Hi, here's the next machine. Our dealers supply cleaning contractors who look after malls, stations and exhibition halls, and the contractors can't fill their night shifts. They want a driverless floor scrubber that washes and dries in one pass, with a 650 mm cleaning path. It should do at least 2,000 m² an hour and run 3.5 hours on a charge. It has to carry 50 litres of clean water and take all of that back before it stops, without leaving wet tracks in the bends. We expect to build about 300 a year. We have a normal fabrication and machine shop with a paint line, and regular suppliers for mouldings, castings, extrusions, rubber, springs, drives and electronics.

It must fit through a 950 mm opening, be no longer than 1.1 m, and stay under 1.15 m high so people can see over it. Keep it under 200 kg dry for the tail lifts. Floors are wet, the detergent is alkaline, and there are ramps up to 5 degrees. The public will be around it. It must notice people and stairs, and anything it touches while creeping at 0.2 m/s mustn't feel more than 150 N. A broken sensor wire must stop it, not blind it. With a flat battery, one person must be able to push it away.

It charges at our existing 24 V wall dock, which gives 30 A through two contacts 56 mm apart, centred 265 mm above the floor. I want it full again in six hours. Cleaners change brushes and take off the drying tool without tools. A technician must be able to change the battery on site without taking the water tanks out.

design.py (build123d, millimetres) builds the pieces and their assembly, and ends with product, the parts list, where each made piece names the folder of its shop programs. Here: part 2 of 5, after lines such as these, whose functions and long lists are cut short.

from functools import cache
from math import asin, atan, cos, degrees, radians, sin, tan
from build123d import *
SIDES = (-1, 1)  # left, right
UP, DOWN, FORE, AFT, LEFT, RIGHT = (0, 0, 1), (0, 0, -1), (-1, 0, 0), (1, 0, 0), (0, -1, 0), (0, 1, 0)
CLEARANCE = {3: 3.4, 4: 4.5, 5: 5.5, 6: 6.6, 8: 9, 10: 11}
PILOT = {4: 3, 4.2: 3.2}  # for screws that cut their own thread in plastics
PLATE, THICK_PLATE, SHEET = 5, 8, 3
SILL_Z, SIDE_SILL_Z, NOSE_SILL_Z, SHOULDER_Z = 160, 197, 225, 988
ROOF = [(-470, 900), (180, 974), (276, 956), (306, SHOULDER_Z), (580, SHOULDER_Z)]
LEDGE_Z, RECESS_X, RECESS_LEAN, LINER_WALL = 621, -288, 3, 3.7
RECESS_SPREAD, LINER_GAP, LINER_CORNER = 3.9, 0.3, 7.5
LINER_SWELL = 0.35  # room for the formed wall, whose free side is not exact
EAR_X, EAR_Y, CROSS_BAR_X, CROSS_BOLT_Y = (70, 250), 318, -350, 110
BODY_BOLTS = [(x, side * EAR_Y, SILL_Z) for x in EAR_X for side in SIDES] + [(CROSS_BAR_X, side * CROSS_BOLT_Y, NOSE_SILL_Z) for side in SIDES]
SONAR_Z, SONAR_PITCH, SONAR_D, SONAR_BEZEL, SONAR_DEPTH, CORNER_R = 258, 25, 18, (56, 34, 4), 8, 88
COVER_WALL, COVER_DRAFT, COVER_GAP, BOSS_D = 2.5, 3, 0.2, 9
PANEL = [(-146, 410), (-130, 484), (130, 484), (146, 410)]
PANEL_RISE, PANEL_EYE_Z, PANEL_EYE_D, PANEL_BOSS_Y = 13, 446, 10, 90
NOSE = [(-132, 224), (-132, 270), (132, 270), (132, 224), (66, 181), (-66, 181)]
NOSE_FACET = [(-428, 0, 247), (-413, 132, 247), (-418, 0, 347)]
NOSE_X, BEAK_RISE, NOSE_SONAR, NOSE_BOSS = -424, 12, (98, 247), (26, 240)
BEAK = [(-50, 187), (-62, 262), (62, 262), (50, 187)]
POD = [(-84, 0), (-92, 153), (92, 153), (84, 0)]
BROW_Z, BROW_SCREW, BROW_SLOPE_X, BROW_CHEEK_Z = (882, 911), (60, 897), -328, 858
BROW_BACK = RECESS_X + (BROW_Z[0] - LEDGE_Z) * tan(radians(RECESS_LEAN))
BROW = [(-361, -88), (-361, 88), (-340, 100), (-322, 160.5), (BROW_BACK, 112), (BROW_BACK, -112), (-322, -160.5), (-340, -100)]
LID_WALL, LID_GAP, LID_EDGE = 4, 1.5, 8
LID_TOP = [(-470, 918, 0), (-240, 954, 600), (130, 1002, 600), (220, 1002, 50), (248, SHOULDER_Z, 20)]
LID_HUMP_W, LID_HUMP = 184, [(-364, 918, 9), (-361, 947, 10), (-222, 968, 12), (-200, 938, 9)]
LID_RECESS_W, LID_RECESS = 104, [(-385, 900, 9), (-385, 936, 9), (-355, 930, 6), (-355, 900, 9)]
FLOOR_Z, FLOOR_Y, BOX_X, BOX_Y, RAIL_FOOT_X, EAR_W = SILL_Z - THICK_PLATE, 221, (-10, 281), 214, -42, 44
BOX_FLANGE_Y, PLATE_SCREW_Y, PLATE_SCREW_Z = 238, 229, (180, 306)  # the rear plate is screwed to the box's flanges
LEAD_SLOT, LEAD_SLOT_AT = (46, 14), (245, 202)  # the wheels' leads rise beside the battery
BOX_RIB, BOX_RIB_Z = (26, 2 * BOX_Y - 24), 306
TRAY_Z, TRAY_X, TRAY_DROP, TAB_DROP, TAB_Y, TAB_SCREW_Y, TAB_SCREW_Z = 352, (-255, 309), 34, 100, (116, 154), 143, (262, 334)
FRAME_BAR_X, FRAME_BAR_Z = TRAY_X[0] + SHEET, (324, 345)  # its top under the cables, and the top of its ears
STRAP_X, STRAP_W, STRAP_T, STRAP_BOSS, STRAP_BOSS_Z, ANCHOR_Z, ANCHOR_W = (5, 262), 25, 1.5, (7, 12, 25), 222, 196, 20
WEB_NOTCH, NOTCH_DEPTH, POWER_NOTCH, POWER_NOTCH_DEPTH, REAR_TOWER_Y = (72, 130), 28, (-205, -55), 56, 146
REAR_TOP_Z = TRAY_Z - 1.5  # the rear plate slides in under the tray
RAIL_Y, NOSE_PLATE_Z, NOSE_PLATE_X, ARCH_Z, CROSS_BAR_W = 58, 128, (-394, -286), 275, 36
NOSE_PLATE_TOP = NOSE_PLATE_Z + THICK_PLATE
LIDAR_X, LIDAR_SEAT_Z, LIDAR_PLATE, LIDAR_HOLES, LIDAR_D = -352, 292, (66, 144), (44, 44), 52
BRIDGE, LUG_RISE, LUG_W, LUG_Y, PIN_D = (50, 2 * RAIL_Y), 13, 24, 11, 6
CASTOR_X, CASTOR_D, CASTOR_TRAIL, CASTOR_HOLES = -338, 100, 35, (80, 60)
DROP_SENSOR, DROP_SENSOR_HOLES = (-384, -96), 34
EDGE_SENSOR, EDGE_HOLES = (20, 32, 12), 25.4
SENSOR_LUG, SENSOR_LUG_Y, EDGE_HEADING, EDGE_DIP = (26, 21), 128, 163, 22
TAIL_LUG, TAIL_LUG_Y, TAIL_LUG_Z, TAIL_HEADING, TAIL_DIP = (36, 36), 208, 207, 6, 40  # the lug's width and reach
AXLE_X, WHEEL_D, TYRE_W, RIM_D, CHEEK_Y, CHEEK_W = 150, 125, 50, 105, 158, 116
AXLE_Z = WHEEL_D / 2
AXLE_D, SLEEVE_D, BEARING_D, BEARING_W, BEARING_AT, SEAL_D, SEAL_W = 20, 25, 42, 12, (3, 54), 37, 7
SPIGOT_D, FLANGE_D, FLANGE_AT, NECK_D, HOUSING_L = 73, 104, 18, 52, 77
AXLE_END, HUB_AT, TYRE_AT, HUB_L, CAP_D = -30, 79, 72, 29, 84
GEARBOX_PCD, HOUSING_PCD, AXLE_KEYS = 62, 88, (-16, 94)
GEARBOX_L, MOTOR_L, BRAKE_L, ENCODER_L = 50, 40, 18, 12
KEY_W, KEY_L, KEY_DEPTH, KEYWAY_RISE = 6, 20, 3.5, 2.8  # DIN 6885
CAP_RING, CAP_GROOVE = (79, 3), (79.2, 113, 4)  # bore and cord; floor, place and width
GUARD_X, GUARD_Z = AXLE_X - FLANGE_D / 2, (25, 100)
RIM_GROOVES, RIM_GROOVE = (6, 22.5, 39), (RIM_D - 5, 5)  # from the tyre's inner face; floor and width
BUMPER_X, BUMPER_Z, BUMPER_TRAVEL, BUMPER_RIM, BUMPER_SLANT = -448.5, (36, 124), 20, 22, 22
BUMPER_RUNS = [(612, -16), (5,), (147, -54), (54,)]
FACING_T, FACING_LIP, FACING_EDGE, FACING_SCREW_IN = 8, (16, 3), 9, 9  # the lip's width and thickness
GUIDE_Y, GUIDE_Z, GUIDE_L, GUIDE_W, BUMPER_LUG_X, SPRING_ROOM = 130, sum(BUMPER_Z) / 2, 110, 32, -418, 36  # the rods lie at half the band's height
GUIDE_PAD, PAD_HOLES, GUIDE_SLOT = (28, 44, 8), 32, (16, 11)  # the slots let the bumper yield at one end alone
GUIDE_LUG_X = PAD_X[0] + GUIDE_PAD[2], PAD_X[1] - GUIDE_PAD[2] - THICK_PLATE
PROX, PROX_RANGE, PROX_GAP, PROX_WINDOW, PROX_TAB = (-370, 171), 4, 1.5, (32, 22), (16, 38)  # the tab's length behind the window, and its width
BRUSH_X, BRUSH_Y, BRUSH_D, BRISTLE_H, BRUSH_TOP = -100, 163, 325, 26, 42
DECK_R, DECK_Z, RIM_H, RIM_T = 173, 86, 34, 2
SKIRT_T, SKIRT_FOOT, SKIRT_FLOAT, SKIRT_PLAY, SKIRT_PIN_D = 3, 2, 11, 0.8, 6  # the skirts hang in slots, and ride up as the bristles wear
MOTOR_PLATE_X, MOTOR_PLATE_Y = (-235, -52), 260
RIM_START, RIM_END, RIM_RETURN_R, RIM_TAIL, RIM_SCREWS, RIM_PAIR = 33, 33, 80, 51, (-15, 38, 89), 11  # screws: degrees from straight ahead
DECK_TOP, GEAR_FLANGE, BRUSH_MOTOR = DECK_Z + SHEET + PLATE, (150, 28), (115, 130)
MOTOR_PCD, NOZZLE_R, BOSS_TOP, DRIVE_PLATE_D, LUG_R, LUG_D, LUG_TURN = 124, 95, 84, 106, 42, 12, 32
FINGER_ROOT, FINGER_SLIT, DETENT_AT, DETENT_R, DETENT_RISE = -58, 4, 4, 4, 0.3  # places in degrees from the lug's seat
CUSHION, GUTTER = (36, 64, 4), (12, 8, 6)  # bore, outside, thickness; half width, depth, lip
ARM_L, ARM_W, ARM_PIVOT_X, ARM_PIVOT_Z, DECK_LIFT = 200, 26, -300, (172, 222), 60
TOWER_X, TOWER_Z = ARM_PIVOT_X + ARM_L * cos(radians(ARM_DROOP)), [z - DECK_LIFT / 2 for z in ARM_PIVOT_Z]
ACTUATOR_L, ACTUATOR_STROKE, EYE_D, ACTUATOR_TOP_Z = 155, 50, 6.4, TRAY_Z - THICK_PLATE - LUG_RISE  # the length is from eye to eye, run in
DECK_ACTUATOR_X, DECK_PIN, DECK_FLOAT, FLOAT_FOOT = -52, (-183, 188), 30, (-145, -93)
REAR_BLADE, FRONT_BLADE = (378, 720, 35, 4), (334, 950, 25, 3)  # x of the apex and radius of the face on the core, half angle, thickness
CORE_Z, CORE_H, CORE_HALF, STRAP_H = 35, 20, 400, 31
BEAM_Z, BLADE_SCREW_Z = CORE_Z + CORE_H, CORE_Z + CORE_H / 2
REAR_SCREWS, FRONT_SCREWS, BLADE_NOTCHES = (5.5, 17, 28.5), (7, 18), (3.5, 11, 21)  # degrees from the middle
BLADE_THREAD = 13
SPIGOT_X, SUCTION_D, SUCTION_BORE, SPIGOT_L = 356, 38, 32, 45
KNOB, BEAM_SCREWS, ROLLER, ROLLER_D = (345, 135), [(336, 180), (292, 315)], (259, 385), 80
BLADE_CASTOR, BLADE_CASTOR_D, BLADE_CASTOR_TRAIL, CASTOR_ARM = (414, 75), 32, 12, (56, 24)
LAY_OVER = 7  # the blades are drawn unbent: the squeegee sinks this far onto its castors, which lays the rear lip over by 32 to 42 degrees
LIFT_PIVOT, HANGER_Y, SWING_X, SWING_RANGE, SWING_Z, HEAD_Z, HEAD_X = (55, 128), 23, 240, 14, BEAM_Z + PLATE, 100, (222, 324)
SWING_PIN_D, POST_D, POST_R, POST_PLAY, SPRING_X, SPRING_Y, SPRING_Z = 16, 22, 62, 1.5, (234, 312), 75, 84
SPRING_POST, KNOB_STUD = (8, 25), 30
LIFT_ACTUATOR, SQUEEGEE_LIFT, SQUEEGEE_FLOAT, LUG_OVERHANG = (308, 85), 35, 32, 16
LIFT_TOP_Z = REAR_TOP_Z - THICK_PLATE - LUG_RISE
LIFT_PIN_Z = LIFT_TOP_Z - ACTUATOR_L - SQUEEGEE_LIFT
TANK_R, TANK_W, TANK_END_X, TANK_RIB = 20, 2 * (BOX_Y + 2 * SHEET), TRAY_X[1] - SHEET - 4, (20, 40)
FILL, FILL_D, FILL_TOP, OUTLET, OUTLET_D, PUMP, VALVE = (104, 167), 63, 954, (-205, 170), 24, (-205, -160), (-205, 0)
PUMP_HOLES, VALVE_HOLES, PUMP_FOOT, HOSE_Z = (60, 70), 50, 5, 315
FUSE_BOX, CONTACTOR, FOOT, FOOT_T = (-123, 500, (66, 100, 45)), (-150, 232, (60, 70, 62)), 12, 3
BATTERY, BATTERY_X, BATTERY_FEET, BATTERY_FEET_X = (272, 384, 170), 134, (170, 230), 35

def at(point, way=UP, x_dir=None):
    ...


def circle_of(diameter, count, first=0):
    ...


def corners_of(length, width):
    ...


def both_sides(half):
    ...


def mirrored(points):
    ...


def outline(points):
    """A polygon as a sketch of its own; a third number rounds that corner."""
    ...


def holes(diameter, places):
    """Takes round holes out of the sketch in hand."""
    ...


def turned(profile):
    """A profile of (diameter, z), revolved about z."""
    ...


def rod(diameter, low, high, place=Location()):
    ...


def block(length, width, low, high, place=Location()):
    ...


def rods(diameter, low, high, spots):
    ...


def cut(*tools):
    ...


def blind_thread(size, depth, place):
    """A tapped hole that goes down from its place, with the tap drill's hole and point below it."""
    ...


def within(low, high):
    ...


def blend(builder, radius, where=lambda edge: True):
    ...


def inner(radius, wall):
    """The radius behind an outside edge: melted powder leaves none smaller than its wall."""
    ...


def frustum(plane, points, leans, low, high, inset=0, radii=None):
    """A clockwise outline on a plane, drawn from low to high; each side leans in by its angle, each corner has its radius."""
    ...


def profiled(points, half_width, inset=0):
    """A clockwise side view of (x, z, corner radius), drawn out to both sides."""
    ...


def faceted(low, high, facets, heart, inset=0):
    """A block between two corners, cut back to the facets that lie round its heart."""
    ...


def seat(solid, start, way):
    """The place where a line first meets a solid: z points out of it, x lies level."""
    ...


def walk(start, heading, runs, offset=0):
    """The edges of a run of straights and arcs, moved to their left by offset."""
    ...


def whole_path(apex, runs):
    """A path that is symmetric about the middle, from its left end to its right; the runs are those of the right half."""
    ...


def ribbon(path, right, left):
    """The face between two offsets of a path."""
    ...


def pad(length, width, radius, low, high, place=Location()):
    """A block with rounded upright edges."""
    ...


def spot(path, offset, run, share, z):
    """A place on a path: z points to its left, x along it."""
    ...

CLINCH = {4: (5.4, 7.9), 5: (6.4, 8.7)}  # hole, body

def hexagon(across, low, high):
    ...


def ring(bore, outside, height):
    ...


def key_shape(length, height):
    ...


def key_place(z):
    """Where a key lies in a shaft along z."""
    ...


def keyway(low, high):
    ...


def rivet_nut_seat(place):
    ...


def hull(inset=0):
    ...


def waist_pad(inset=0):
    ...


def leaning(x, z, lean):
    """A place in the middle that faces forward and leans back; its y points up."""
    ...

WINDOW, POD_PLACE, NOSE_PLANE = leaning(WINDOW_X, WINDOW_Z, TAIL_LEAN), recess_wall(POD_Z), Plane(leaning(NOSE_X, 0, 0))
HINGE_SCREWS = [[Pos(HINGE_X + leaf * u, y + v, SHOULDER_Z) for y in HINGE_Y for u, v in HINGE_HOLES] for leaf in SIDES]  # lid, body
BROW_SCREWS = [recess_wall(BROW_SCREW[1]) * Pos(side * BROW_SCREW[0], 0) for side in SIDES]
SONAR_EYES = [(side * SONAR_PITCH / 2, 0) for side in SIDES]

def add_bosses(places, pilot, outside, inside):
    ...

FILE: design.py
@cache
def brow_skin(w=0):
    """Beside the pod its underside slopes down to the recess wall."""
    (low, high), half = BROW_Z, POD[2][0] + 1
    with BuildPart() as brow:
        leans = [-1.5] * 3 + [-RECESS_SPREAD, -RECESS_LEAN, -RECESS_SPREAD] + [-1.5] * 2
        add(frustum(Plane.XY.offset(low), BROW, leans, -40, high - low + w, w + LINER_SWELL, [8, 8, 8, 4, 12, 12, 4, 8]))
        cut(profiled([(-400, low, 0), (BROW_SLOPE_X, low, 20), (2 * BROW_BACK - BROW_SLOPE_X, 2 * BROW_CHEEK_Z - low, 0), (BROW_BACK, 780, 0), (-400, 780, 0)], 250, -w))
        blend(brow, 3 - w, within((-400, -200, 840), (-200, 200, low + 4)))
        cut(frustum(Plane.XY.offset(low), [(-400, -half), (-400, half), (-200, half), (-200, -half)], [COVER_DRAFT] * 4, -40, w, -w))
    return brow.part


def make_brow():
    with BuildPart() as brow:
        add(brow_skin())
        cut(brow_skin(COVER_WALL))
        cut(*[rod(CLEARANCE[5], -1, 6, place) for place in BROW_SCREWS])
    return brow.part


@cache
def panel_skin(w=0):
    with BuildPart() as panel:
        add(frustum(Plane(leaning(-380, 0, 0)), PANEL, [COVER_DRAFT] * 4, -30, 40, w, [10] * 4))
        add(hull(w - PANEL_RISE), mode=Mode.INTERSECT)
        blend(panel, 5 - w, within((-450, -200, 400), (-360, 200, 500)))
    return panel.part


def make_panel():
    with BuildPart() as panel:
        add(panel_skin())
        cut(panel_skin(COVER_WALL))
        add_bosses([at((-365, side * PANEL_BOSS_Y, PANEL_EYE_Z), FORE) for side in SIDES], PILOT[4], panel_skin(COVER_WALL / 2), panel_skin(COVER_WALL))
        cut(hull(-COVER_GAP), rod(PANEL_EYE_D, 0, 60, at((-365, 0, PANEL_EYE_Z), FORE)))
    return panel.part


@cache
def nose_skin(w=0):
    facets = [[(x, side * y, z) for x, y, z in NOSE_FACET] for side in SIDES]
    with BuildPart() as nose:
        add(frustum(NOSE_PLANE, NOSE, [COVER_DRAFT] * 6, -36, 30, w, [10, 8, 8, 10, 20, 20]))
        add(faceted((-480, -200, 100), (-300, 200, 350), facets, (-350, 0, 240), w), mode=Mode.INTERSECT)
        blend(nose, 200 - w, within((-450, -1, 200), (-410, 1, 260)))
        blend(nose, 3 - w, within((-450, -200, 100), (-395, 200, 300)))
        with BuildPart() as beak:
            add(frustum(NOSE_PLANE, BEAK, [30, 50, 30, COVER_DRAFT], -12, BEAK_RISE - w, w, [8] * 4))
            blend(beak, 4 - w, within((-450, -200, 100), (NOSE_X - BEAK_RISE + 4, 200, 300)))
            add(frustum(NOSE_PLANE, NOSE, [COVER_DRAFT] * 6, -36, 30, w + 3), mode=Mode.INTERSECT)
    return nose.part


def nose_sonar_seats():
    return [seat(nose_skin().solid(), (-500, side * NOSE_SONAR[0], NOSE_SONAR[1]), AFT) for side in SIDES]


def nose_moulding():
    with BuildPart() as nose:
        add(nose_skin())
        cut(nose_skin(COVER_WALL))
        add_bosses([at((-405, side * NOSE_BOSS[0], NOSE_BOSS[1]), FORE) for side in SIDES], PILOT[4], nose_skin(COVER_WALL / 2), nose_skin(COVER_WALL))
        cut(waist_pad(-COVER_GAP))
    return nose.part


def make_nose():
    with BuildPart() as nose:
        add(nose_moulding())
        cut(*[rod(SONAR_D, -5, 1, place * Pos(*xy)) for place in nose_sonar_seats() for xy in SONAR_EYES])
    return nose.part


@cache
def lid_skin(w=0):
    under = [(x, z + LID_GAP, radius) for (x, z), radius in zip(ROOF, (0, 122, 19))]
    with BuildPart() as lid:
        add(profiled(LID_TOP + [(ROOF[3][0] - 2 * LID_GAP, SHOULDER_Z, 9)] + under[::-1], 350, w))
        add(hull(w - 2), mode=Mode.INTERSECT)
        blend(lid, inner(LID_EDGE, w))
        with BuildPart() as hump:
            add(profiled(LID_HUMP, LID_HUMP_W / 2, w))
            blend(hump, inner(7, w))
        with BuildPart(mode=Mode.PRIVATE) as recess:
            add(profiled(LID_RECESS, LID_RECESS_W / 2, -w))
            blend(recess, 5 + w)
        blend(lid, 2 + w)
        cut(recess.part)
        blend(lid, 4 - w / 2, within((-400, -70, 900), (-340, 70, 945)))
    return lid.part


def make_lid():
    with BuildPart() as lid:
        add(lid_skin())
        cut(lid_skin(LID_WALL), *map(rivet_nut_seat, HINGE_SCREWS[0]))
    return lid.part


# ================================================================ chassis: one weldment
BOX_SIDE = [(2 * SHEET, -90), (BOX_X[1] - BOX_X[0] - 5 * SHEET,), (SHEET, 90)]
BOX_PATH = ((BOX_X[1] - SHEET, BOX_FLANGE_Y), -90, [(BOX_FLANGE_Y - BOX_Y - SHEET,), *BOX_SIDE, (2 * BOX_Y - 4 * SHEET,), *BOX_SIDE[::-1], (BOX_FLANGE_Y - BOX_Y - SHEET,)])
PLATE_SCREWS = [(side * PLATE_SCREW_Y, z) for side in SIDES for z in PLATE_SCREW_Z]
FRAME_SCREWS = [(side * TAB_SCREW_Y, z) for side in SIDES for z in TAB_SCREW_Z]
BATTERY_INSERTS = [(BATTERY_FEET_X + x, y) for x, y in corners_of(*BATTERY_FEET)]
BATTERY_SCREWS = [(BATTERY_X + x, y) for x, y in BATTERY_INSERTS]
LEAD_SLOTS = [(LEAD_SLOT_AT[0], side * LEAD_SLOT_AT[1]) for side in SIDES]
DRAW_Y = TANK_W / 2 + STRAP_T + STRAP_BOSS[1] / 2
DRAW_SCREWS = [(x, side * DRAW_Y) for x in STRAP_X for side in SIDES]
CASTOR_BOLTS = [(CASTOR_X + x, y) for x, y in corners_of(*CASTOR_HOLES)]
DROP_SENSOR_SCREWS = [(DROP_SENSOR[0], DROP_SENSOR[1] + side * DROP_SENSOR_HOLES / 2) for side in SIDES]


def feet_of(box):
    """The (y, z) of the two screws that hold a box."""
    y, z, (_, height, _) = box
    return [(y, z + end * (height + FOOT) / 2) for end in SIDES]


def make_floor_plate():
    ears = [point for x in EAR_X for point in ((x - EAR_W / 2 - 6, FLOOR_Y, 5), (x - EAR_W / 2, EAR_Y + 17, 12), (x + EAR_W / 2, EAR_Y + 17, 12), (x + EAR_W / 2 + 6, FLOOR_Y, 5))]
    half = [(RAIL_FOOT_X - 4, RAIL_Y + 16, 5), (BOX_X[0] - 5, RAIL_Y + 24, 5), (BOX_X[0] - 5, FLOOR_Y, 8), *ears[:-1], (BOX_X[1] + 4, BOX_FLANGE_Y, 0)]
    with BuildPart() as plate:
        with BuildSketch():
            add(outline(half + [(x, -y, r) for x, y, r in half[::-1]]))
            holes(CLEARANCE[8], [(x, y) for x, y, z in BODY_BOLTS if z == SILL_Z])
            holes(CLEARANCE[6], BATTERY_SCREWS)
            holes(12, [(BOX_X[0] + 9, side * 150) for side in SIDES])  # drains
            with Locations(*LEAD_SLOTS):
                SlotOverall(*LEAD_SLOT, mode=Mode.SUBTRACT)
        extrude(amount=THICK_PLATE)
    return plate.part


def make_battery_box():
    """It is open to the rear. The tray lies on its top, with 3 of room at each side."""
    with BuildPart() as box:
        with BuildSketch(Plane.XY.offset(SILL_Z)):
            add(ribbon(BOX_PATH, -SHEET, 0))
        extrude(amount=TRAY_Z - SILL_Z)
        with BuildSketch(Plane.YZ.offset(BOX_X[0])):
            with Locations(*[(side * sum(WEB_NOTCH) / 2, TRAY_Z) for side in SIDES]):
                RectangleRounded(WEB_NOTCH[1] - WEB_NOTCH[0], 2 * NOTCH_DEPTH, 5)
        extrude(amount=SHEET, mode=Mode.SUBTRACT)
        cut(block(10 * SHEET, 3 * BOX_Y, TRAY_Z - NOTCH_DEPTH, TRAY_Z, Pos(BOX_X[1], 0)))  # the hoses pass over its flanges
        cut(*[rod(CLINCH[5][0], -2 * SHEET, 0, at((BOX_X[1], y, z), AFT)) for y, z in PLATE_SCREWS])
    return box.part


def make_box_rib():
    """Welded across the battery box's front, it leads the rails' thrust out to the box's sides."""
    width, length = BOX_RIB
    with BuildPart() as rib:
        with BuildSketch():
            add(outline([(0, -length / 2), (0, length / 2), (-width / 2, length / 2, 4), (-width, WEB_NOTCH[1], 50), (-width, -WEB_NOTCH[1], 50), (-width / 2, -length / 2, 4)]))
        extrude(amount=THICK_PLATE)
    return rib.part


def make_rear_plate():
    """It comes off with the contactor and the squeegee's actuator; the battery then slides out to the rear."""
    (left, right), edge, notch = POWER_NOTCH, TRAY_Z - NOTCH_DEPTH, TRAY_Z - POWER_NOTCH_DEPTH
    with BuildPart() as plate:
        with BuildSketch():
            add(outline([(-BOX_FLANGE_Y, SILL_Z), (-BOX_FLANGE_Y, edge, 5), (left, edge, 5), (left, notch, 5), (right, notch, 5), (right, REAR_TOP_Z, 5), (REAR_TOWER_Y, REAR_TOP_Z), (REAR_TOWER_Y, edge, 5),
                         (BOX_FLANGE_Y, edge, 5), (BOX_FLANGE_Y, SILL_Z)]))
            holes(CLINCH[4][0], feet_of(CONTACTOR))
            holes(CLEARANCE[5], PLATE_SCREWS)
        extrude(amount=SHEET)
    return plate.part


def make_strap_anchor():
    """Its screw's hole is the origin; its x points away from the battery box."""
    with BuildPart() as anchor:
        with BuildSketch():
            Circle(ANCHOR_W / 2)
            Rectangle(DRAW_Y - BOX_Y, ANCHOR_W, align=(Align.MAX, Align.CENTER))
            holes(6, [(0, 0)])
        extrude(amount=THICK_PLATE)
    return anchor.part


def make_frame_bar():
    """Welded across the rails, it carries the electronics frame and holds the tray by its tabs."""
    (top, ear), (inside, outside), low = FRAME_BAR_Z, TAB_Y, TRAY_Z - TAB_DROP
    half = [(RAIL_Y + THICK_PLATE + 20, LIDAR_SEAT_Z, 20), (inside, low + 24, 20), (inside + 10, low, 6), (outside, low, 6), (outside, ear, 6), (inside + 14, ear, 6), (inside + 6, top, 6)]
    with BuildPart() as bar:
        with BuildSketch():
            add(outline(half + [(-y, z, r) for y, z, r in half[::-1]]))
            holes(6, FRAME_SCREWS)
        extrude(amount=THICK_PLATE)
    return bar.part

def make_rail():
    front, foot, step = CROSS_BAR_X - CROSS_BAR_W / 2, NOSE_PLATE_TOP, NOSE_SILL_Z - THICK_PLATE
    neck, tip = CROSS_BAR_X + CROSS_BAR_W / 2, LIDAR_X - LIDAR_PLATE[0] / 2 + 5
    with BuildPart() as rail:
        with BuildSketch():
            add(outline([(front, foot), (front, step), (neck, step), (neck, LIDAR_SEAT_Z - 34, 12), (tip, LIDAR_SEAT_Z - 12, 4), (tip, LIDAR_SEAT_Z),
                         (FRAME_BAR_X + THICK_PLATE, LIDAR_SEAT_Z), (FRAME_BAR_X + THICK_PLATE, TRAY_Z, 4),
                         (BOX_X[0], TRAY_Z), (BOX_X[0], SILL_Z), (RAIL_FOOT_X, SILL_Z), (RAIL_FOOT_X, ARCH_Z, 16),
                         (TRAY_X[0] + 40, ARCH_Z, 60), (NOSE_PLATE_X[1] + 2, ARM_PIVOT_Z[1], 30), (NOSE_PLATE_X[1] + 2, foot)]))
            holes(8, [(ARM_PIVOT_X, z) for z in ARM_PIVOT_Z])
            holes(32, [(x, HOSE_Z) for x in (VALVE[0], -150)])
            holes(16, [(DECK_ACTUATOR_X, ACTUATOR_TOP_Z)])  # the actuator's pin is drawn through here
            with Locations((BOX_X[0], BOX_RIB_Z + THICK_PLATE / 2)):
                Rectangle(2 * BOX_RIB[0] + 0.6, THICK_PLATE + 0.3, mode=Mode.SUBTRACT)
        extrude(amount=THICK_PLATE)
    return rail.part


def make_nose_plate():
    front, back = NOSE_PLATE_X
    tip, inside, outside, tail = PROX[1] + 15, GUIDE_Y - GUIDE_W / 2 - 6, GUIDE_Y + GUIDE_W / 2 + 6, GUIDE_LUG_X[1] + 14
    half = [(front - 4, 120, 10), (PROX[0] - 11, tip, 8), (PROX[0] + 14, tip, 8), (PROX[0] + 22, outside, 6), (tail, outside, 6), (tail, inside, 6),
            (ARM_PIVOT_X - ARM_W, inside - 12, 10), (ARM_PIVOT_X - ARM_W, RAIL_Y + THICK_PLATE - 1, 6), (back + 8, RAIL_Y + THICK_PLATE - 1, 4)]  # the deck's arms pass behind the step
    with BuildPart() as plate:
        with BuildSketch():
            add(outline(half + [(x, -y, r) for x, y, r in half[::-1]]))
            holes(CLEARANCE[8], CASTOR_BOLTS)
            holes(18, [(CROSS_BAR_X, side * CROSS_BOLT_Y) for side in SIDES])  # the driver passes to the body's bolts
            holes(14, [DROP_SENSOR])
            holes(4, DROP_SENSOR_SCREWS)
            holes(12, mirrored([PROX]))
        extrude(amount=THICK_PLATE)
    return plate.part


def make_cross_bar():
    with BuildPart() as bar:
        with BuildSketch():
            RectangleRounded(CROSS_BAR_W, 2 * SENSOR_LUG_Y + 28, 8)
            holes(CLEARANCE[8], [(0, side * CROSS_BOLT_Y) for side in SIDES])
        extrude(amount=THICK_PLATE)
    return bar.part


def make_lidar_plate():
    with BuildPart() as plate:
        with BuildSketch():
            RectangleRounded(*LIDAR_PLATE, 10)
            holes(CLEARANCE[4], corners_of(*LIDAR_HOLES))
        extrude(amount=PLATE)
    return plate.part


def make_cheek():
    with BuildPart() as cheek:
        with BuildSketch():
            Circle(FLANGE_D / 2 + 2)
            add(outline([(-FLANGE_D / 2 - 2, 0), (FLANGE_D / 2 + 2, 0), (CHEEK_W / 2, FLOOR_Z - AXLE_Z), (-CHEEK_W / 2, FLOOR_Z - AXLE_Z)]))
            holes(SPIGOT_D + 0.3, [(0, 0)])
            holes(6, circle_of(HOUSING_PCD, 4, 45))
        extrude(amount=THICK_PLATE)
    return cheek.part


def make_gusset():
    with BuildPart() as gusset:
        with BuildSketch():
            add(outline([(6, 0), (48, 0), (48, -6), (6, -48), (0, -48), (0, -6)]))
        extrude(amount=PLATE)
    return gusset.part


def lug_outline(width, rise, foot):
    """Adds to the sketch in hand a lug with its eye at the origin and its foot below."""
    Circle(width / 2)
    add(outline([(-width / 2, 0), (width / 2, 0), (foot / 2, -rise), (-foot / 2, -rise)]))


def make_hanger():
    with BuildPart() as hanger:
        with BuildSketch():
            lug_outline(28, FLOOR_Z - LIFT_PIVOT[1], 32)
            holes(8, [(0, 0)])
        extrude(amount=THICK_PLATE)
    return hanger.part


def make_bridge():
    with BuildPart() as bridge:
        with BuildSketch():
            Rectangle(*BRIDGE)
        extrude(amount=THICK_PLATE)
    return bridge.part


def make_lug():
    with BuildPart() as lug:
        with BuildSketch():
            lug_outline(LUG_W, LUG_RISE, LUG_W)
            holes(EYE_D, [(0, 0)])
        extrude(amount=PLATE)
    return lug.part


PAD_SCREWS = circle_of(PAD_HOLES, 2, 90)


def make_guide_lug():
    """It carries a pad and stands clear of the rod, which is its origin. A front one is welded along its aft face and ends only: the bumper stops on its front face."""
    top, foot = NOSE_PLATE_Z - GUIDE_Z, -GUIDE_PAD[1] / 2 - 2
    with BuildPart() as lug:
        with BuildSketch():
            add(outline([(-GUIDE_W / 2, top), (GUIDE_W / 2, top), (GUIDE_W / 2, foot, 6), (-GUIDE_W / 2, foot, 6)]))
            SlotOverall(GUIDE_SLOT[0] + 3, GUIDE_SLOT[1] + 4, mode=Mode.SUBTRACT)
            holes(4, PAD_SCREWS)
        extrude(amount=THICK_PLATE)
    return lug.part


def make_guide_pad():
    """The rod slides in it without grease."""
    with BuildPart() as guide:
        with BuildSketch():
            RectangleRounded(*GUIDE_PAD[:2], 5)
            SlotOverall(*GUIDE_SLOT, mode=Mode.SUBTRACT)
            holes(CLEARANCE[4], PAD_SCREWS)
        extrude(amount=GUIDE_PAD[2])
    return guide.part


EDGE_SCREWS = circle_of(EDGE_HOLES, 2, 90)
SENSOR_LUGS = [Pos(CROSS_BAR_X, side * SENSOR_LUG_Y, NOSE_SILL_Z - THICK_PLATE - SENSOR_LUG[1]) * Rot(0, 0, side * EDGE_HEADING) * Rot(90, 0, 0) for side in SIDES]
TAIL_LUGS = [Pos(BOX_X[1], side * TAIL_LUG_Y, TAIL_LUG_Z) * Rot(0, 0, side * TAIL_HEADING) * Pos(TAIL_LUG[1], -side * PLATE / 2) * Rot(90, 0, 0) for side in SIDES]


def make_sensor_lug():
    """Its x points the way that the sensor looks, its y up."""
    width, rise = SENSOR_LUG
    with BuildPart() as lug:
        with BuildSketch():
            add(outline([(-width / 2, rise), (width / 2, rise), (width / 2, -rise, 6), (-width / 2, -rise, 6)]))
            holes(3, circle_of(EDGE_HOLES, 2, 90 - EDGE_DIP))
        extrude(amount=PLATE / 2, both=True)
    return lug.part


def make_tail_lug():
    """Its x points aft, its y up. Its sensor looks out between the body's lower edge and the raised squeegee."""
    width, reach = TAIL_LUG
    with BuildPart() as lug:
        with BuildSketch():
            Circle(width / 2)
            add(outline([(0, -width / 2), (0, width / 2), (-reach, LUG_W / 2), (-reach, -LUG_W / 2)]))
            holes(3, circle_of(EDGE_HOLES, 2, 90 - TAIL_DIP))
        extrude(amount=PLATE / 2, both=True)
    return lug.part


def make_splash_guard():
    """It stands between the brushes and the wheel motors."""
    with BuildPart() as guard:
        with BuildSketch():
            RectangleRounded(2 * CHEEK_Y, GUARD_Z[1] - GUARD_Z[0], 5)
        extrude(amount=SHEET)
    return guard.part


def across(x, side, thickness):
    """The place of a plate that is drawn in front view, with its x outward, and reaches aft from x."""
    return at((x + thickness * (side < 0), 0, 0), (side, 0, 0), (0, side, 0))


# ================================================================ bumper
BUMPER_PATH = whole_path((BUMPER_X, 0), BUMPER_RUNS)
FACING_SCREWS = [((edge @ 0.5).X, (edge @ 0.5).Y) for edge in walk(*BUMPER_PATH, -FACING_SCREW_IN)[::2]]  # one in each straight


def bumper_ends():
    """The wedges that slant both ends."""
    with BuildPart(mode=Mode.PRIVATE) as wedges:
        for run, share, way in ((0, 0, 1), (-1, 1, -1)):
            end = walk(*BUMPER_PATH)[run]
            with BuildSketch(Plane(end @ share, x_dir=(end % share) * way, z_dir=(end % share).cross(Vector(UP)) * way)):
                add(outline([(0, BUMPER_Z[0]), (BUMPER_SLANT, BUMPER_Z[0]), (0, BUMPER_Z[1] - 14)]))
            extrude(amount=SHEET + FACING_T, both=True)
    return wedges.solids()


def make_bumper_band():
    with BuildPart() as band:
        with BuildSketch(Plane.XY.offset(BUMPER_Z[0])):
            add(ribbon(BUMPER_PATH, -SHEET / 2, SHEET / 2))
        extrude(amount=BUMPER_Z[1] - BUMPER_Z[0])
        cut(*bumper_ends())
    return band.part


def make_bumper_facing():
    """It pads the band; its lip is screwed down on the flange."""
    (low, high), (reach, lip), face = BUMPER_Z, FACING_LIP, SHEET / 2 + FACING_T
    with BuildPart() as facing:
        for z, height, inside in ((low, high - low, SHEET / 2), (high, lip, -reach)):
            with BuildSketch(Plane.XY.offset(z)):
                add(ribbon(BUMPER_PATH, inside, face))
            extrude(amount=height)
        brim = Pos(0, 0, high + lip) * Wire(walk(*BUMPER_PATH, face))
        blend(facing, FACING_EDGE, lambda edge: brim.distance_to(edge @ 0.5) < 0.1)
        cut(*bumper_ends(), *rods(CLEARANCE[4], high, high + lip, FACING_SCREWS))
    return facing.part


def make_bumper_flange():
    """A tab on each side carries a lug and ends the travel. It lies under the switch, until the bumper's first 3 of travel bring the window there."""
    (x, y), (target, width), inside, stop = PROX, PROX_TAB, GUIDE_Y - GUIDE_W / 2, GUIDE_LUG_X[0] - BUMPER_TRAVEL
    tab = [(BUMPER_LUG_X - THICK_PLATE, inside, 0), (stop, inside, 4), (stop, y - width / 2, 2), (x + target, y - width / 2, 4), (x + target, y + width / 2, 4), (BUMPER_LUG_X + 10, y + width / 2, 0)]
    with BuildPart() as plate:
        with BuildSketch():
            add(ribbon(BUMPER_PATH, -BUMPER_RIM, -SHEET / 2))
            for side in SIDES:
                add(outline([(u, side * v, radius) for u, v, radius in tab]))
            with Locations(*mirrored([(x - PROX_WINDOW[0] / 2, y)])):
                RectangleRounded(*PROX_WINDOW, 3, mode=Mode.SUBTRACT)
            holes(4, FACING_SCREWS)
        extrude(amount=SHEET)
    return plate.part


def make_bumper_lug():
    with BuildPart() as lug:
        with BuildSketch():
            lug_outline(LUG_W, BUMPER_Z[1] - SHEET - GUIDE_Z, LUG_W + 2)
            holes(8, [(0, 0)])
        extrude(amount=THICK_PLATE)
    return lug.part


BUMPER_SPRING = (1.4, 17, 6, 47, SPRING_ROOM)  # wire, outside, coils, free and fitted length
SWING_SPRING = (1.5, 12, 31, 66, SPRING_X[1] - SPRING_X[0] + SPRING_POST[0])  # its hooks go round the posts
PROX_REACH = NOSE_PLATE_TOP - BUMPER_Z[1] - PROX_GAP


def make_spring(wire, outside, coils, free, fitted):
    return ring(outside - 2 * wire, outside, fitted)


PROX_TAIL = 22


def make_proximity_switch():
    """M12 x 1 barrel with its lock nut; the nut bears on z = 0 and the sensing face looks down."""
    with BuildPart() as switch:
        add([turned([(0, -PROX_REACH), (11, -PROX_REACH), (12, 0.5 - PROX_REACH), (12, PROX_TAIL - 6), (8, PROX_TAIL - 6), (7, PROX_TAIL), (0, PROX_TAIL)]), hexagon(17, 0, 4)])
    return switch.part


def make_drop_sensor():
    with BuildPart() as sensor:
        add([pad(28, 46, 4, 0, 4), pad(28, 24, 3, 0, 16)])
        cut(rod(10, 0, 2), *rods(CLEARANCE[4], 0, 4, [(0, side * DROP_SENSOR_HOLES / 2) for side in SIDES]))
    return sensor.part


def make_edge_sensor():
    """It looks along x, and is screwed on by either side."""
    length, height, width = EDGE_SENSOR
    with BuildPart() as sensor:
        add(pad(length, height, 2, 0, width))
        cut(*rods(3.2, 0, width, EDGE_SCREWS), block(1, height - 10, 2, width - 2, Pos(length / 2, 0)))
    return sensor.part


# ================================================================ wheels: z runs outward along the axle
HOUSING_OUTSIDE = [(SPIGOT_D - 1, 0), (SPIGOT_D, 0.5), (SPIGOT_D, THICK_PLATE), (FLANGE_D - 1, THICK_PLATE), (FLANGE_D, THICK_PLATE + 0.5), (FLANGE_D, FLANGE_AT - 0.5), (FLANGE_D - 1, FLANGE_AT),
                   (NECK_D, FLANGE_AT), (NECK_D, HOUSING_L - 1), (NECK_D - 2, HOUSING_L)]
AXLE_TIP, SLEEVE_AT, SPACER_L = HUB_AT + HUB_L - 1, BEARING_AT[1] + BEARING_W, BEARING_AT[1] - BEARING_AT[0] - BEARING_W
HOUSING_INSIDE = [(BEARING_D + 1, 0), (BEARING_D, 0.8), (BEARING_D, SLEEVE_AT), (SEAL_D, SLEEVE_AT), (SEAL_D, HOUSING_L - 1), (SEAL_D + 1, HOUSING_L)]
AXLE_PROFILE = [(AXLE_D - 1.6, AXLE_END), (AXLE_D - 0.03, AXLE_END + 0.8), (AXLE_D - 0.03, 0.3), (SLEEVE_D, 0.3), (SLEEVE_D, BEARING_AT[0]), (AXLE_D + 0.01, BEARING_AT[0]), (AXLE_D + 0.01, SLEEVE_AT - 1),
                (AXLE_D - 0.03, SLEEVE_AT), (AXLE_D - 0.03, AXLE_TIP - 0.8), (AXLE_D - 1.6, AXLE_TIP)]
TYRE_END = TYRE_AT + TYRE_W
HUB_PROFILE = [(AXLE_D + 1, HUB_AT), (NECK_D + 34, HUB_AT), (NECK_D + 34, TYRE_AT), (RIM_D, TYRE_AT), (RIM_D, TYRE_END), (CAP_D + 1, TYRE_END), (CAP_D, TYRE_END - 0.5), (CAP_D, HUB_AT + HUB_L),
               (AXLE_D, HUB_AT + HUB_L), (AXLE_D, HUB_AT + 0.5)]
CAP_SEAT, CAP_BORE, CAP_FACE, PRY_GROOVE = CAP_D - 0.2, CAP_D - 12, TYRE_END + 3.5, (CAP_D - 3, TYRE_END - 0.5, 1.5)
CAP_PROFILE = [(CAP_BORE, HUB_AT + HUB_L), (CAP_SEAT - 1, HUB_AT + HUB_L), (CAP_SEAT, HUB_AT + HUB_L + 0.5), (CAP_SEAT, CAP_FACE - 1), (CAP_SEAT - 2, CAP_FACE), (0, CAP_FACE), (0, CAP_FACE - 4), (CAP_BORE, CAP_FACE - 4)]


def make_bearing_housing():
    with BuildPart() as housing:
        add(turned(HOUSING_OUTSIDE + HOUSING_INSIDE[::-1]))
        cut(*rods(CLEARANCE[6], 0, FLANGE_AT, circle_of(HOUSING_PCD, 4, 45)), *rods(CLEARANCE[5], 0, FLANGE_AT, circle_of(GEARBOX_PCD, 4)))
    return housing.part


def make_axle():
    with BuildPart() as axle:
        add(turned([(0, AXLE_END), *AXLE_PROFILE, (0, AXLE_TIP)]))
        cut(*[key_place(z) * key_shape(KEY_L, KEY_W) for z in AXLE_KEYS], blind_thread(8, 20, Pos(0, 0, AXLE_TIP)))
    return axle.part


INNER_SPACER, OUTER_SPACER = (AXLE_D + 0.2, SLEEVE_D), (SEAL_D, BEARING_D - 0.2)  # bore, outside


def make_inner_spacer():
    return ring(*INNER_SPACER, SPACER_L)


def make_outer_spacer():
    return ring(*OUTER_SPACER, SPACER_L)


SLEEVE_PROFILE = [(AXLE_D, 0), (SLEEVE_D, 0), (SLEEVE_D, HUB_AT - SLEEVE_AT - 1.5), (SLEEVE_D - 1, HUB_AT - SLEEVE_AT), (AXLE_D, HUB_AT - SLEEVE_AT)]


def make_seal_sleeve():
    return turned(SLEEVE_PROFILE)


def tyre_ribs(z):
    floor, width = RIM_GROOVE
    return [Pos(0, 0, z + start) * ring(floor, RIM_D, width) for start in RIM_GROOVES]


def make_wheel_hub():
    """The tyre is keyed into the rim's grooves and into the knurl between them."""
    with BuildPart() as hub:
        add(turned(HUB_PROFILE))
        cut(keyway(HUB_AT, HUB_AT + HUB_L), *tyre_ribs(TYRE_AT))
    return hub.part


def make_tyre():
    with BuildPart() as tyre:
        add(ring(RIM_D, WHEEL_D, TYRE_W))
        fillet([edge for edge in tyre.edges().filter_by(GeomType.CIRCLE) if edge.radius > RIM_D / 2 + 1], 5)
        add(tyre_ribs(0))
    return tyre.part


def make_hub_cap():
    """An O-ring holds it in the hub; a screwdriver in the outer groove prises it out."""
    with BuildPart() as cap:
        add(turned(CAP_PROFILE))
        cut(*[Pos(0, 0, z) * ring(floor, CAP_D, width) for floor, z, width in (CAP_GROOVE, PRY_GROOVE)])
    return cap.part


def make_cap_ring():
    with BuildPart() as o_ring:
        Torus(sum(CAP_RING) / 2, CAP_RING[1] / 2)
    return o_ring.part


def make_bearing_ring(outer):
    """Bearing 6004; balls and seals go with the outer ring."""
    edge = [(BEARING_D - 0.6, 0), (BEARING_D, 0.3), (BEARING_D, BEARING_W - 0.3), (BEARING_D - 0.6, BEARING_W)]
    return turned([(27.5, 0), *edge, (27.5, BEARING_W)]) if outer else ring(AXLE_D, 27, BEARING_W)


def make_shaft_seal():
    return turned([(SEAL_D, 0), (SEAL_D, SEAL_W), (SLEEVE_D + 0.2, SEAL_W), (SLEEVE_D + 0.2, 5.5), (SLEEVE_D + 2, 4.5), (SLEEVE_D, 2), (SLEEVE_D + 1.5, 1), (SLEEVE_D + 5, 1), (SLEEVE_D + 5, 5), (SEAL_D - 3, 5), (SEAL_D - 3, 0)])


def make_wheel_gearbox():
    with BuildPart() as gearbox:
        add(turned([(0, -GEARBOX_L), (SPIGOT_D - 3, -GEARBOX_L), (SPIGOT_D - 1, 1 - GEARBOX_L), (SPIGOT_D - 1, 0), (BEARING_D - 0.04, 0), (BEARING_D - 0.04, BEARING_AT[0]), (36, BEARING_AT[0]),
                    (36, 0), (32.1, 0), (32.1, AXLE_END - 4), (0, AXLE_END - 4)]))
        cut(*rods(5, -14, 0, circle_of(GEARBOX_PCD, 4)))
    return gearbox.part


def make_wheel_output():  # the last planet carrier, hollow and keyed
    with BuildPart() as output:
        add(turned([(0, AXLE_END - 3.9), (32, AXLE_END - 3.9), (32, 0), (AXLE_D, 0), (AXLE_D, AXLE_END - 1), (0, AXLE_END - 1)]))
        cut(keyway(AXLE_END - 1, 0))
    return output.part


def make_wheel_motor():
    with BuildPart() as motor:
        add(turned([(0, -MOTOR_L), (66, -MOTOR_L), (70, 2 - MOTOR_L), (70, 0), (0, 0)]))
        cut(*[block(3, 3, 5 - MOTOR_L, -5, Rot(0, 0, 15 + 30 * k) * Pos(35, 0)) for k in range(12)])
    return motor.part


RELEASE_R, RELEASE_AT = 35, -12  # where the release cable leaves the brake


def make_wheel_brake():
    """The yoke round its aft half draws the armature off the disc."""
    with BuildPart() as brake:
        add(Pos(0, 0, RELEASE_AT - 2) * ring(60, 66, 4))
        split(bisect_by=Plane.YZ)
        add([turned([(0, -BRAKE_L), (58, -BRAKE_L), (60, 1 - BRAKE_L), (60, -6), (56, -6), (56, -4), (60, -4), (60, 0), (0, 0)]), rod(8, 0, RELEASE_R, at((0, 0, RELEASE_AT), AFT))])
    return brake.part


def make_wheel_encoder():
    return turned([(0, -ENCODER_L), (40, -ENCODER_L), (44, 2 - ENCODER_L), (44, 0), (0, 0)])


# ================================================================ castors: the top face lies on z = 0, the wheel toward -x
def castor_fork(top, axle, trail, gap, sheet, crown, pin):
    """A pressed fork under its ball race, with the axle through it."""
    with BuildPart() as fork:
        with BuildSketch(Plane.XZ):
            add(outline([(crown / 2, top), (-crown / 2, top), (-trail - 1.2 * pin, axle + 0.6 * pin), (-trail, axle - 0.5 * pin), (-trail + 0.9 * pin, axle - 0.9 * pin), (crown / 2, top - 4 * sheet)]))
            with Locations((-trail, axle)):
                Circle(1.35 * pin)
        extrude(amount=gap / 2 + sheet, both=True)
        cut(block(400, gap, -400, top - sheet))
        add([rod(pin, -gap / 2 - sheet, gap / 2 + sheet, at((-trail, 0, axle), RIGHT))] + [at((-trail, 0, axle), (0, side, 0)) * hexagon(1.6 * pin, gap / 2 + sheet, gap / 2 + sheet + 0.6 * pin) for side in SIDES])
    return fork.part


def castor_wheel(diameter, width, hub, pin):
    with BuildPart() as wheel:
        half = [(pin + 0.2, hub / 2), (2.2 * pin, hub / 2), (2.2 * pin, 0.2 * width), (0.7 * diameter, 0.2 * width), (0.74 * diameter, width / 2), (diameter - 0.3 * width, width / 2), (diameter, 0.3 * width)]
        add(turned(both_sides(half)))
    return wheel.part


def make_castor_plate():
    with BuildPart() as plate:
        add([pad(100, 85, 7.5, -3, 0), turned([(0, -3), (46, -3), (59, -7.5), (12, -7.5), (12, -15.7), (18, -15.7), (12, -18.7), (0, -18.7)])])
        cut(*rods(CLEARANCE[8], -3, 0, corners_of(*CASTOR_HOLES)))
    return plate.part


def make_castor_fork():
    with BuildPart() as fork:
        add([castor_fork(-13, CASTOR_D / 2 - NOSE_PLATE_Z, CASTOR_TRAIL, 44, 2.5, 64, 10), turned([(0, -13), (64, -13), (59, -7.6), (0, -7.6)])])
        cut(rod(12.2, -16, 0))
    return fork.part


def make_castor_wheel():
    return castor_wheel(CASTOR_D, 32, 43.6, 10)


STEM_DROP, STEM_Z = 12, BEAM_Z + LAY_OVER  # from a blade castor's origin down to the crown of its fork, and that origin's height


def make_blade_castor_stem():
    return turned([(0, 22), (9, 22), (10, 21.5), (10, -8), (18, -8), (18, -10), (5, -10), (5, -STEM_DROP - 1.6), (8, -STEM_DROP - 1.6), (8, -STEM_DROP - 2.6), (0, -STEM_DROP - 2.6)])


def make_blade_castor_fork():
    with BuildPart() as fork:
        add([castor_fork(-STEM_DROP, BLADE_CASTOR_D / 2 - BEAM_Z, BLADE_CASTOR_TRAIL, 16, 1.5, 22, 4), rod(19, -STEM_DROP, -10.1)])
        cut(rod(5.2, -20, 0))
    return fork.part


def make_blade_castor_wheel():
    return castor_wheel(BLADE_CASTOR_D, 13, 15.6, 4)


# ================================================================ brush deck
RIM_PATH = ((BRUSH_X - DECK_R * cos(radians(RIM_START)), BRUSH_Y - DECK_R * sin(radians(RIM_START))), 90 + RIM_START,
            [(DECK_R, -90 - RIM_START - RIM_END), (4,), (RIM_RETURN_R, RIM_END), (RIM_TAIL,)])
BRUSH_CENTRES = [(BRUSH_X, side * BRUSH_Y) for side in SIDES]
MOTOR_BOLTS = [(x + u, y + v) for x, y in BRUSH_CENTRES for u, v in circle_of(MOTOR_PCD, 4, 45)]
NOZZLES = [(x - NOZZLE_R, y) for x, y in BRUSH_CENTRES]
RIM_Z = DECK_Z - RIM_H / 2
RIM_PLACES = [Pos(0, 0, RIM_Z) * Rot(180, 0, 0), Pos(0, 0, RIM_Z)]  # left, right
SKIRT_PLACES = [Pos(0, 0, -SKIRT_FLOAT / 2) * place for place in RIM_PLACES]
SKIRT_STRAP_H, SKIRT_IN = RIM_H - SKIRT_FLOAT - 1, RIM_T + SKIRT_PLAY
SKIRT_STRAP_TAIL = 37  # it ends ahead of the tyre


def rim_screws():
    """On the right rim, about its middle height; the outermost place has two screws."""
    shares = [(angle + RIM_START) / -RIM_PATH[2][0][1] for angle in RIM_SCREWS]
    pair_of = [spot(RIM_PATH, 0, 0, shares[-1], end * RIM_PAIR / 2) for end in SIDES]
    return [spot(RIM_PATH, 0, 0, share, 0) for share in shares[:-1]] + pair_of + [spot(RIM_PATH, 0, 3, 0.5, 0)]


def make_deck_plate():
    with BuildPart() as plate:
        with BuildSketch():
            with Locations(BRUSH_CENTRES[1]):
                Circle(DECK_R)
            Polygon((BRUSH_X - 90, 0), (BRUSH_X + 90, 0), (BRUSH_X + 90, BRUSH_Y), (BRUSH_X - 90, BRUSH_Y), align=None)
            tail = walk(*RIM_PATH)[1:]
            x, y, _ = tail[-1] @ 1
            add(Face(Wire([*tail, *Wire.make_polygon([(x, y), (x, y - 9), (x - 14, y - 9), (x - 30, BRUSH_Y), BRUSH_CENTRES[1], tail[0] @ 0], close=False).edges()])).faces())
            split(bisect_by=Plane.XZ, keep=Keep.BOTTOM)
            mirror(about=Plane.XZ)
            holes(60, BRUSH_CENTRES)
            holes(CLEARANCE[8], MOTOR_BOLTS)
            holes(10.5, NOZZLES)
        extrude(amount=SHEET, dir=UP)
    return plate.part


def make_motor_plate():
    front, back = MOTOR_PLATE_X  # it ends short of the floor plate, to rise past it
    with BuildPart() as plate:
        with BuildSketch():
            with Locations(((front + back) / 2, 0)):
                RectangleRounded(back - front, 2 * MOTOR_PLATE_Y, 6)
            with Locations(*BRUSH_CENTRES):
                Circle(GEAR_FLANGE[0] / 2 + 5)
            holes(40.3, BRUSH_CENTRES)
            holes(CLEARANCE[8], MOTOR_BOLTS)
            holes(24, NOZZLES)
        extrude(amount=PLATE)
    return plate.part


def deck_band(outside, thickness, low, high, hole, tail=RIM_TAIL):
    """A strip that follows the right rim, so far inside its outer face."""
    start, heading, runs = RIM_PATH
    with BuildPart() as band:
        with BuildSketch(Plane.XY.offset(low)):
            add(ribbon((start, heading, [*runs[:-1], (tail,)]), -outside - thickness, -outside))
        extrude(amount=high - low)
        cut(*[place * hole for place in rim_screws()])
    return band.part


def make_deck_rim():
    with BuildPart() as slot:
        with BuildSketch():
            SlotOverall(SKIRT_FLOAT + SKIRT_PIN_D, SKIRT_PIN_D + 1, rotation=90)
        extrude(amount=2 * RIM_T, both=True)
    return deck_band(0, RIM_T, -RIM_H / 2, RIM_H / 2, slot.part)


def make_skirt(side):
    """Drawn free: its holes stretch over the screws' shoulders."""
    with BuildPart() as skirt:
        add(deck_band(SKIRT_IN, SKIRT_T, SKIRT_FOOT - SKIRT_PLACES[1].position.Z, SKIRT_STRAP_H / 2, rod(CLEARANCE[5], -12, 1)))
        if side < 0:
            mirror(about=Plane.XZ, mode=Mode.REPLACE)
    return skirt.part


def make_skirt_strap():
    return deck_band(SKIRT_IN + SKIRT_T, PLATE, -SKIRT_STRAP_H / 2, SKIRT_STRAP_H / 2, rod(5, -12, 1), SKIRT_STRAP_TAIL)


def make_tower():
    with BuildPart() as tower:
        with BuildSketch():
            lug_outline(ARM_W, TOWER_Z[1] - DECK_TOP, 56)
            holes(8, [(0, 0), (0, TOWER_Z[0] - TOWER_Z[1])])
        extrude(amount=THICK_PLATE)
    return tower.part


def slotted_lug(travel, foot):
    """The actuator's pin lifts it by the slot's upper end, which is the origin. Run out, the pin stands free in the slot, and the tool follows the floor."""
    with BuildPart() as lug:
        with BuildSketch():
            add(outline([(-LUG_W / 2, LUG_W / 2, 10), (LUG_W / 2, LUG_W / 2, 10), *foot]))
            with Locations((0, -travel / 2)):
                SlotCenterToCenter(travel, EYE_D, rotation=90, mode=Mode.SUBTRACT)
        extrude(amount=PLATE)
    return lug.part


def make_float_lug():
    x, z = DECK_PIN
    return slotted_lug(DECK_FLOAT, [(LUG_W / 2, -10, 20), *[(end - x, DECK_TOP - z) for end in FLOAT_FOOT[::-1]], (-LUG_W / 2, -DECK_FLOAT - 8, 20)])


def make_deck_arm():
    with BuildPart() as arm:
        with BuildSketch():
            with Locations((ARM_L / 2, 0)):
                SlotCenterToCenter(ARM_L, ARM_W)
            holes(12, [(0, 0), (ARM_L, 0)])
        extrude(amount=THICK_PLATE)
    return arm.part


BRUSH_SHAFT_END, BRUSH_KEY_Z = BRUSH_TOP + PLATE + 1, 66
BRUSH_BOSS = [(AXLE_D, BRUSH_TOP + PLATE), (44, BRUSH_TOP + PLATE), (44, BOSS_TOP - 1), (42, BOSS_TOP), (AXLE_D + 1, BOSS_TOP), (AXLE_D, BOSS_TOP - 0.5)]


def make_brush_gearbox():
    diameter, height = GEAR_FLANGE
    with BuildPart() as gearbox:
        add(turned([(SLEEVE_D + 0.1, -4), (40, -4), (40, 0), (diameter - 14, 0), (diameter - 14, 12), (diameter, 14), (diameter, height - 2), (diameter - 4, height), (0, height), (0, height - 4),
                    (SLEEVE_D + 10.1, height - 4), (SLEEVE_D + 10.1, 10), (SLEEVE_D + 0.1, 10)]))
        cut(*rods(8, 0, 16, circle_of(MOTOR_PCD, 4, 45)))
    return gearbox.part


def make_brush_motor():
    diameter, height = BRUSH_MOTOR
    with BuildPart() as motor:
        add(turned([(0, 0), (diameter + 16, 0), (diameter + 16, 8), (diameter, 10), (diameter, height - 26), (diameter - 3, height - 26), (diameter - 3, height - 6), (diameter - 15, height), (0, height)]))
        add(pad(20, 36, 3, 18, 48, Pos(-diameter / 2 - 2, 0)))  # terminal box
    return motor.part


def make_brush_shaft():
    with BuildPart() as shaft:
        top = DECK_TOP + GEAR_FLANGE[1] - 4.1
        add(turned([(0, BRUSH_SHAFT_END), (AXLE_D - 1.6, BRUSH_SHAFT_END), (AXLE_D - 0.03, BRUSH_SHAFT_END + 0.8), (AXLE_D - 0.03, BOSS_TOP), (SLEEVE_D, BOSS_TOP), (SLEEVE_D, DECK_TOP + 10.1),
                    (SLEEVE_D + 10, DECK_TOP + 10.1), (SLEEVE_D + 10, top), (0, top)]))
        cut(key_place(BRUSH_KEY_Z) * key_shape(KEY_L, KEY_W), rod(8, BRUSH_SHAFT_END, BRUSH_SHAFT_END + 22))
    return shaft.part


def make_brush_boss():
    with BuildPart() as boss:
        add(turned(BRUSH_BOSS))
        cut(keyway(BRUSH_TOP, BOSS_TOP))
    return boss.part


def make_drive_plate():
    """Each lug runs free in its slot. The rim beside it is a spring finger, whose bump holds the lug in its seat up to about 3 N m in all.
    Turned over, the plate serves the other hand."""
    slot = LUG_D + 0.4
    with BuildPart() as plate:
        with BuildSketch():
            Circle(DRIVE_PLATE_D / 2)
            holes(CLEARANCE[8] + 1, [(0, 0)])
            for first in range(0, 360, 120):
                SlotArc(Edge.make_circle(LUG_R, start_angle=first, end_angle=first + LUG_TURN), slot, mode=Mode.SUBTRACT)
                SlotArc(Edge.make_circle(LUG_R + (LUG_D - FINGER_SLIT) / 2, start_angle=first + FINGER_ROOT, end_angle=first), FINGER_SLIT, mode=Mode.SUBTRACT)
            with PolarLocations(DRIVE_PLATE_D / 2, 3, LUG_TURN):
                SlotCenterToCenter(DRIVE_PLATE_D - 2 * LUG_R, LUG_D + 7, mode=Mode.SUBTRACT)
            with PolarLocations(LUG_R + LUG_D / 2 + DETENT_R - DETENT_RISE, 3, DETENT_AT):
                Circle(DETENT_R)
            Circle(DRIVE_PLATE_D / 2, mode=Mode.INTERSECT)
        extrude(amount=PLATE / 2, both=True)
    return plate.part

def make_brush():
    """The deck's weight squeezes its cushion by a third, and it rocks on that to follow the floor.
    The solution is flung under the gutter's lip, where the holes take it down into the bristles."""
    (half, depth, lip), bore, back, eave, stem_top = GUTTER, CUSHION[0], BRUSH_TOP - CUSHION[2], BRUSH_TOP - 2, BRUSH_TOP + PLATE + 0.3
    inside, outside, floor = 2 * (NOZZLE_R - half), 2 * (NOZZLE_R + half), BRUSH_TOP - depth
    with BuildPart() as brush:
        add(turned([(bore, BRISTLE_H), (150, BRISTLE_H), (140, 0), (BRUSH_D, 0), (BRUSH_D - 22, BRISTLE_H), (BRUSH_D - 12, BRISTLE_H), (BRUSH_D - 12, BRUSH_TOP - 4), (BRUSH_D - 20, BRUSH_TOP),
                    (outside - 2 * lip, BRUSH_TOP), (outside - 2 * lip, eave), (outside, eave), (outside, floor), (inside + depth, floor), (inside, back), (bore, back)]))
        cut(*rods(10, 0, eave, circle_of(outside - 6, 12)))
        with PolarLocations(LUG_R, 3):
            add(turned([(0, back), (LUG_D, back), (LUG_D, stem_top), (LUG_D + 6, stem_top), (LUG_D + 6, stem_top + 2), (LUG_D + 2, stem_top + 4), (0, stem_top + 4)]))
    return brush.part


def make_nozzle():
    with BuildPart() as nozzle:
        add([turned([(0, -12), (7, -12), (10, -8), (10, 0), (5.5, 0), (5.5, 14), (6.5, 14), (5, 24), (0, 24)]), hexagon(14, 0, 6)])
        cut(rod(3.5, -12, 24))
    return nozzle.part


# ================================================================ lift actuators: the upper eye is the origin, its pin lies along y
LIFTS = [(Vector(DECK_ACTUATOR_X, 0, ACTUATOR_TOP_Z), Vector(DECK_PIN[0], 0, DECK_PIN[1])), (Vector(*LIFT_ACTUATOR, LIFT_TOP_Z), Vector(*LIFT_ACTUATOR, LIFT_PIN_Z))]  # upper and lower pin


def actuator_places(end):
    """At the upper or the lower pin of both lifts; the motor lies aft."""
    return [at(pins[end], pins[0] - pins[1], Vector(LEFT).cross(pins[0] - pins[1])) for pins in LIFTS]


def eye(z, way):
    with BuildPart() as part:
        add([rod(20, -10, 10, at((0, 0, z), RIGHT)), block(20, 20, *sorted((z, z + 15 * way)))])
        cut(rod(EYE_D, -10, 10, at((0, 0, z), RIGHT)))
    return part.part


def make_actuator_case():
    with BuildPart() as case:
        with BuildSketch(Plane.XY.offset(-14)):
            with Locations((-19, 0)):
                SlotCenterToCenter(38, 44)
        extrude(amount=-30)
        add([eye(0, -1), rod(33, 18 - ACTUATOR_L, -44), rod(38, -102, -44, Pos(-38, 0))])
        cut(rod(20.1, 18 - ACTUATOR_L, -30))
    return case.part


def make_actuator_rod():
    """Its own eye is the origin."""
    with BuildPart() as ram:
        add([eye(0, 1), rod(20, 14, ACTUATOR_L - 31)])
    return ram.part


PIN_GRIP = 2 * (LUG_Y + PLATE) + 0.5
PIN_PROFILE = [(10, 3), (10, 0), (PIN_D - 0.05, 0), (PIN_D - 0.05, -PIN_GRIP), (4, -PIN_GRIP), (4, -PIN_GRIP - 0.9), (PIN_D - 0.05, -PIN_GRIP - 0.9), (PIN_D - 0.05, -PIN_GRIP - 2.4), (PIN_D - 1.5, -PIN_GRIP - 3.1)]


def make_actuator_pin():
    return turned([(0, 3), *PIN_PROFILE, (0, PIN_PROFILE[-1][1])])


# ================================================================ squeegee
def blade_path(blade):
    """The core's face for a blade, from the left end to the right; the tail lies to its right."""
    apex, radius, angle, _ = blade
    return (apex - radius * (1 - cos(radians(angle))), -radius * sin(radians(angle))), 90 - angle, [(radius, 2 * angle)]


def blade_screws(blade, angles, depth=0):
    """Places so far outside the core's face; z points away from the core."""
    way = 1 if blade is FRONT_BLADE else -1
    places = [spot(blade_path(blade), way * depth, 0, 0.5 + side * angle / blade[2] / 2, BLADE_SCREW_Z) for angle in angles for side in SIDES]
    return places if way > 0 else [place * Rot(180, 0, 0) for place in places]


def crescent(ahead, behind, half):
    """Adds the core's plan to the sketch in hand, widened ahead and behind."""
    with Locations((REAR_BLADE[0] - REAR_BLADE[1], 0)):
        Circle(REAR_BLADE[1] + behind)
    holes(2 * (FRONT_BLADE[1] - ahead), [(FRONT_BLADE[0] - FRONT_BLADE[1], 0)])
    Rectangle(1000, 2 * half, mode=Mode.INTERSECT)


def make_squeegee_core():
    with BuildPart() as core:
        with BuildSketch(Plane.XY.offset(CORE_Z)):
            crescent(0, 0, CORE_HALF)
            holes(SUCTION_BORE, [(SPIGOT_X, 0)])
            holes(8, mirrored([KNOB, ROLLER]))
            holes(5, mirrored(BEAM_SCREWS))
        extrude(amount=CORE_H)
        cut(*[blind_thread(5, BLADE_THREAD, place) for place in blade_screws(REAR_BLADE, REAR_SCREWS) + blade_screws(FRONT_BLADE, FRONT_SCREWS)])
    return core.part


def make_squeegee_beam():
    with BuildPart() as beam:
        with BuildSketch():
            crescent(6, 7, CORE_HALF + 5)
            with Locations(*mirrored([ROLLER])):
                Circle(26)
            holes(SUCTION_BORE, [(SPIGOT_X, 0)])
            holes(CLEARANCE[8], mirrored([KNOB]))
            holes(10.3, mirrored([ROLLER]))
            holes(CLEARANCE[5], mirrored(BEAM_SCREWS))
        extrude(amount=PLATE)
    return beam.part


def make_castor_arm():
    """The castor's stem screws up through it, 6 further as the blades wear, and a nut locks it."""
    length, width = CASTOR_ARM
    with BuildPart() as arm:
        with BuildSketch():
            lug_outline(width, length, width)
            holes(10, [(0, 0)])
        extrude(amount=THICK_PLATE)
    return arm.part


def make_spigot():
    return ring(SUCTION_BORE, SUCTION_D, SPIGOT_L)


def blade_band(blade, angles, near, thickness, low):
    way = 1 if blade is FRONT_BLADE else -1
    with BuildPart() as band:
        with BuildSketch(Plane.XY.offset(low)):
            add(ribbon(blade_path(blade), *sorted((way * near, way * (near + thickness)))))
        extrude(amount=BEAM_Z - low)
        cut(*[rod(CLEARANCE[5], -2, 9, place) for place in blade_screws(blade, angles)])
    return band.part


def make_rear_blade():
    return blade_band(REAR_BLADE, REAR_SCREWS, 0, REAR_BLADE[3], 0)
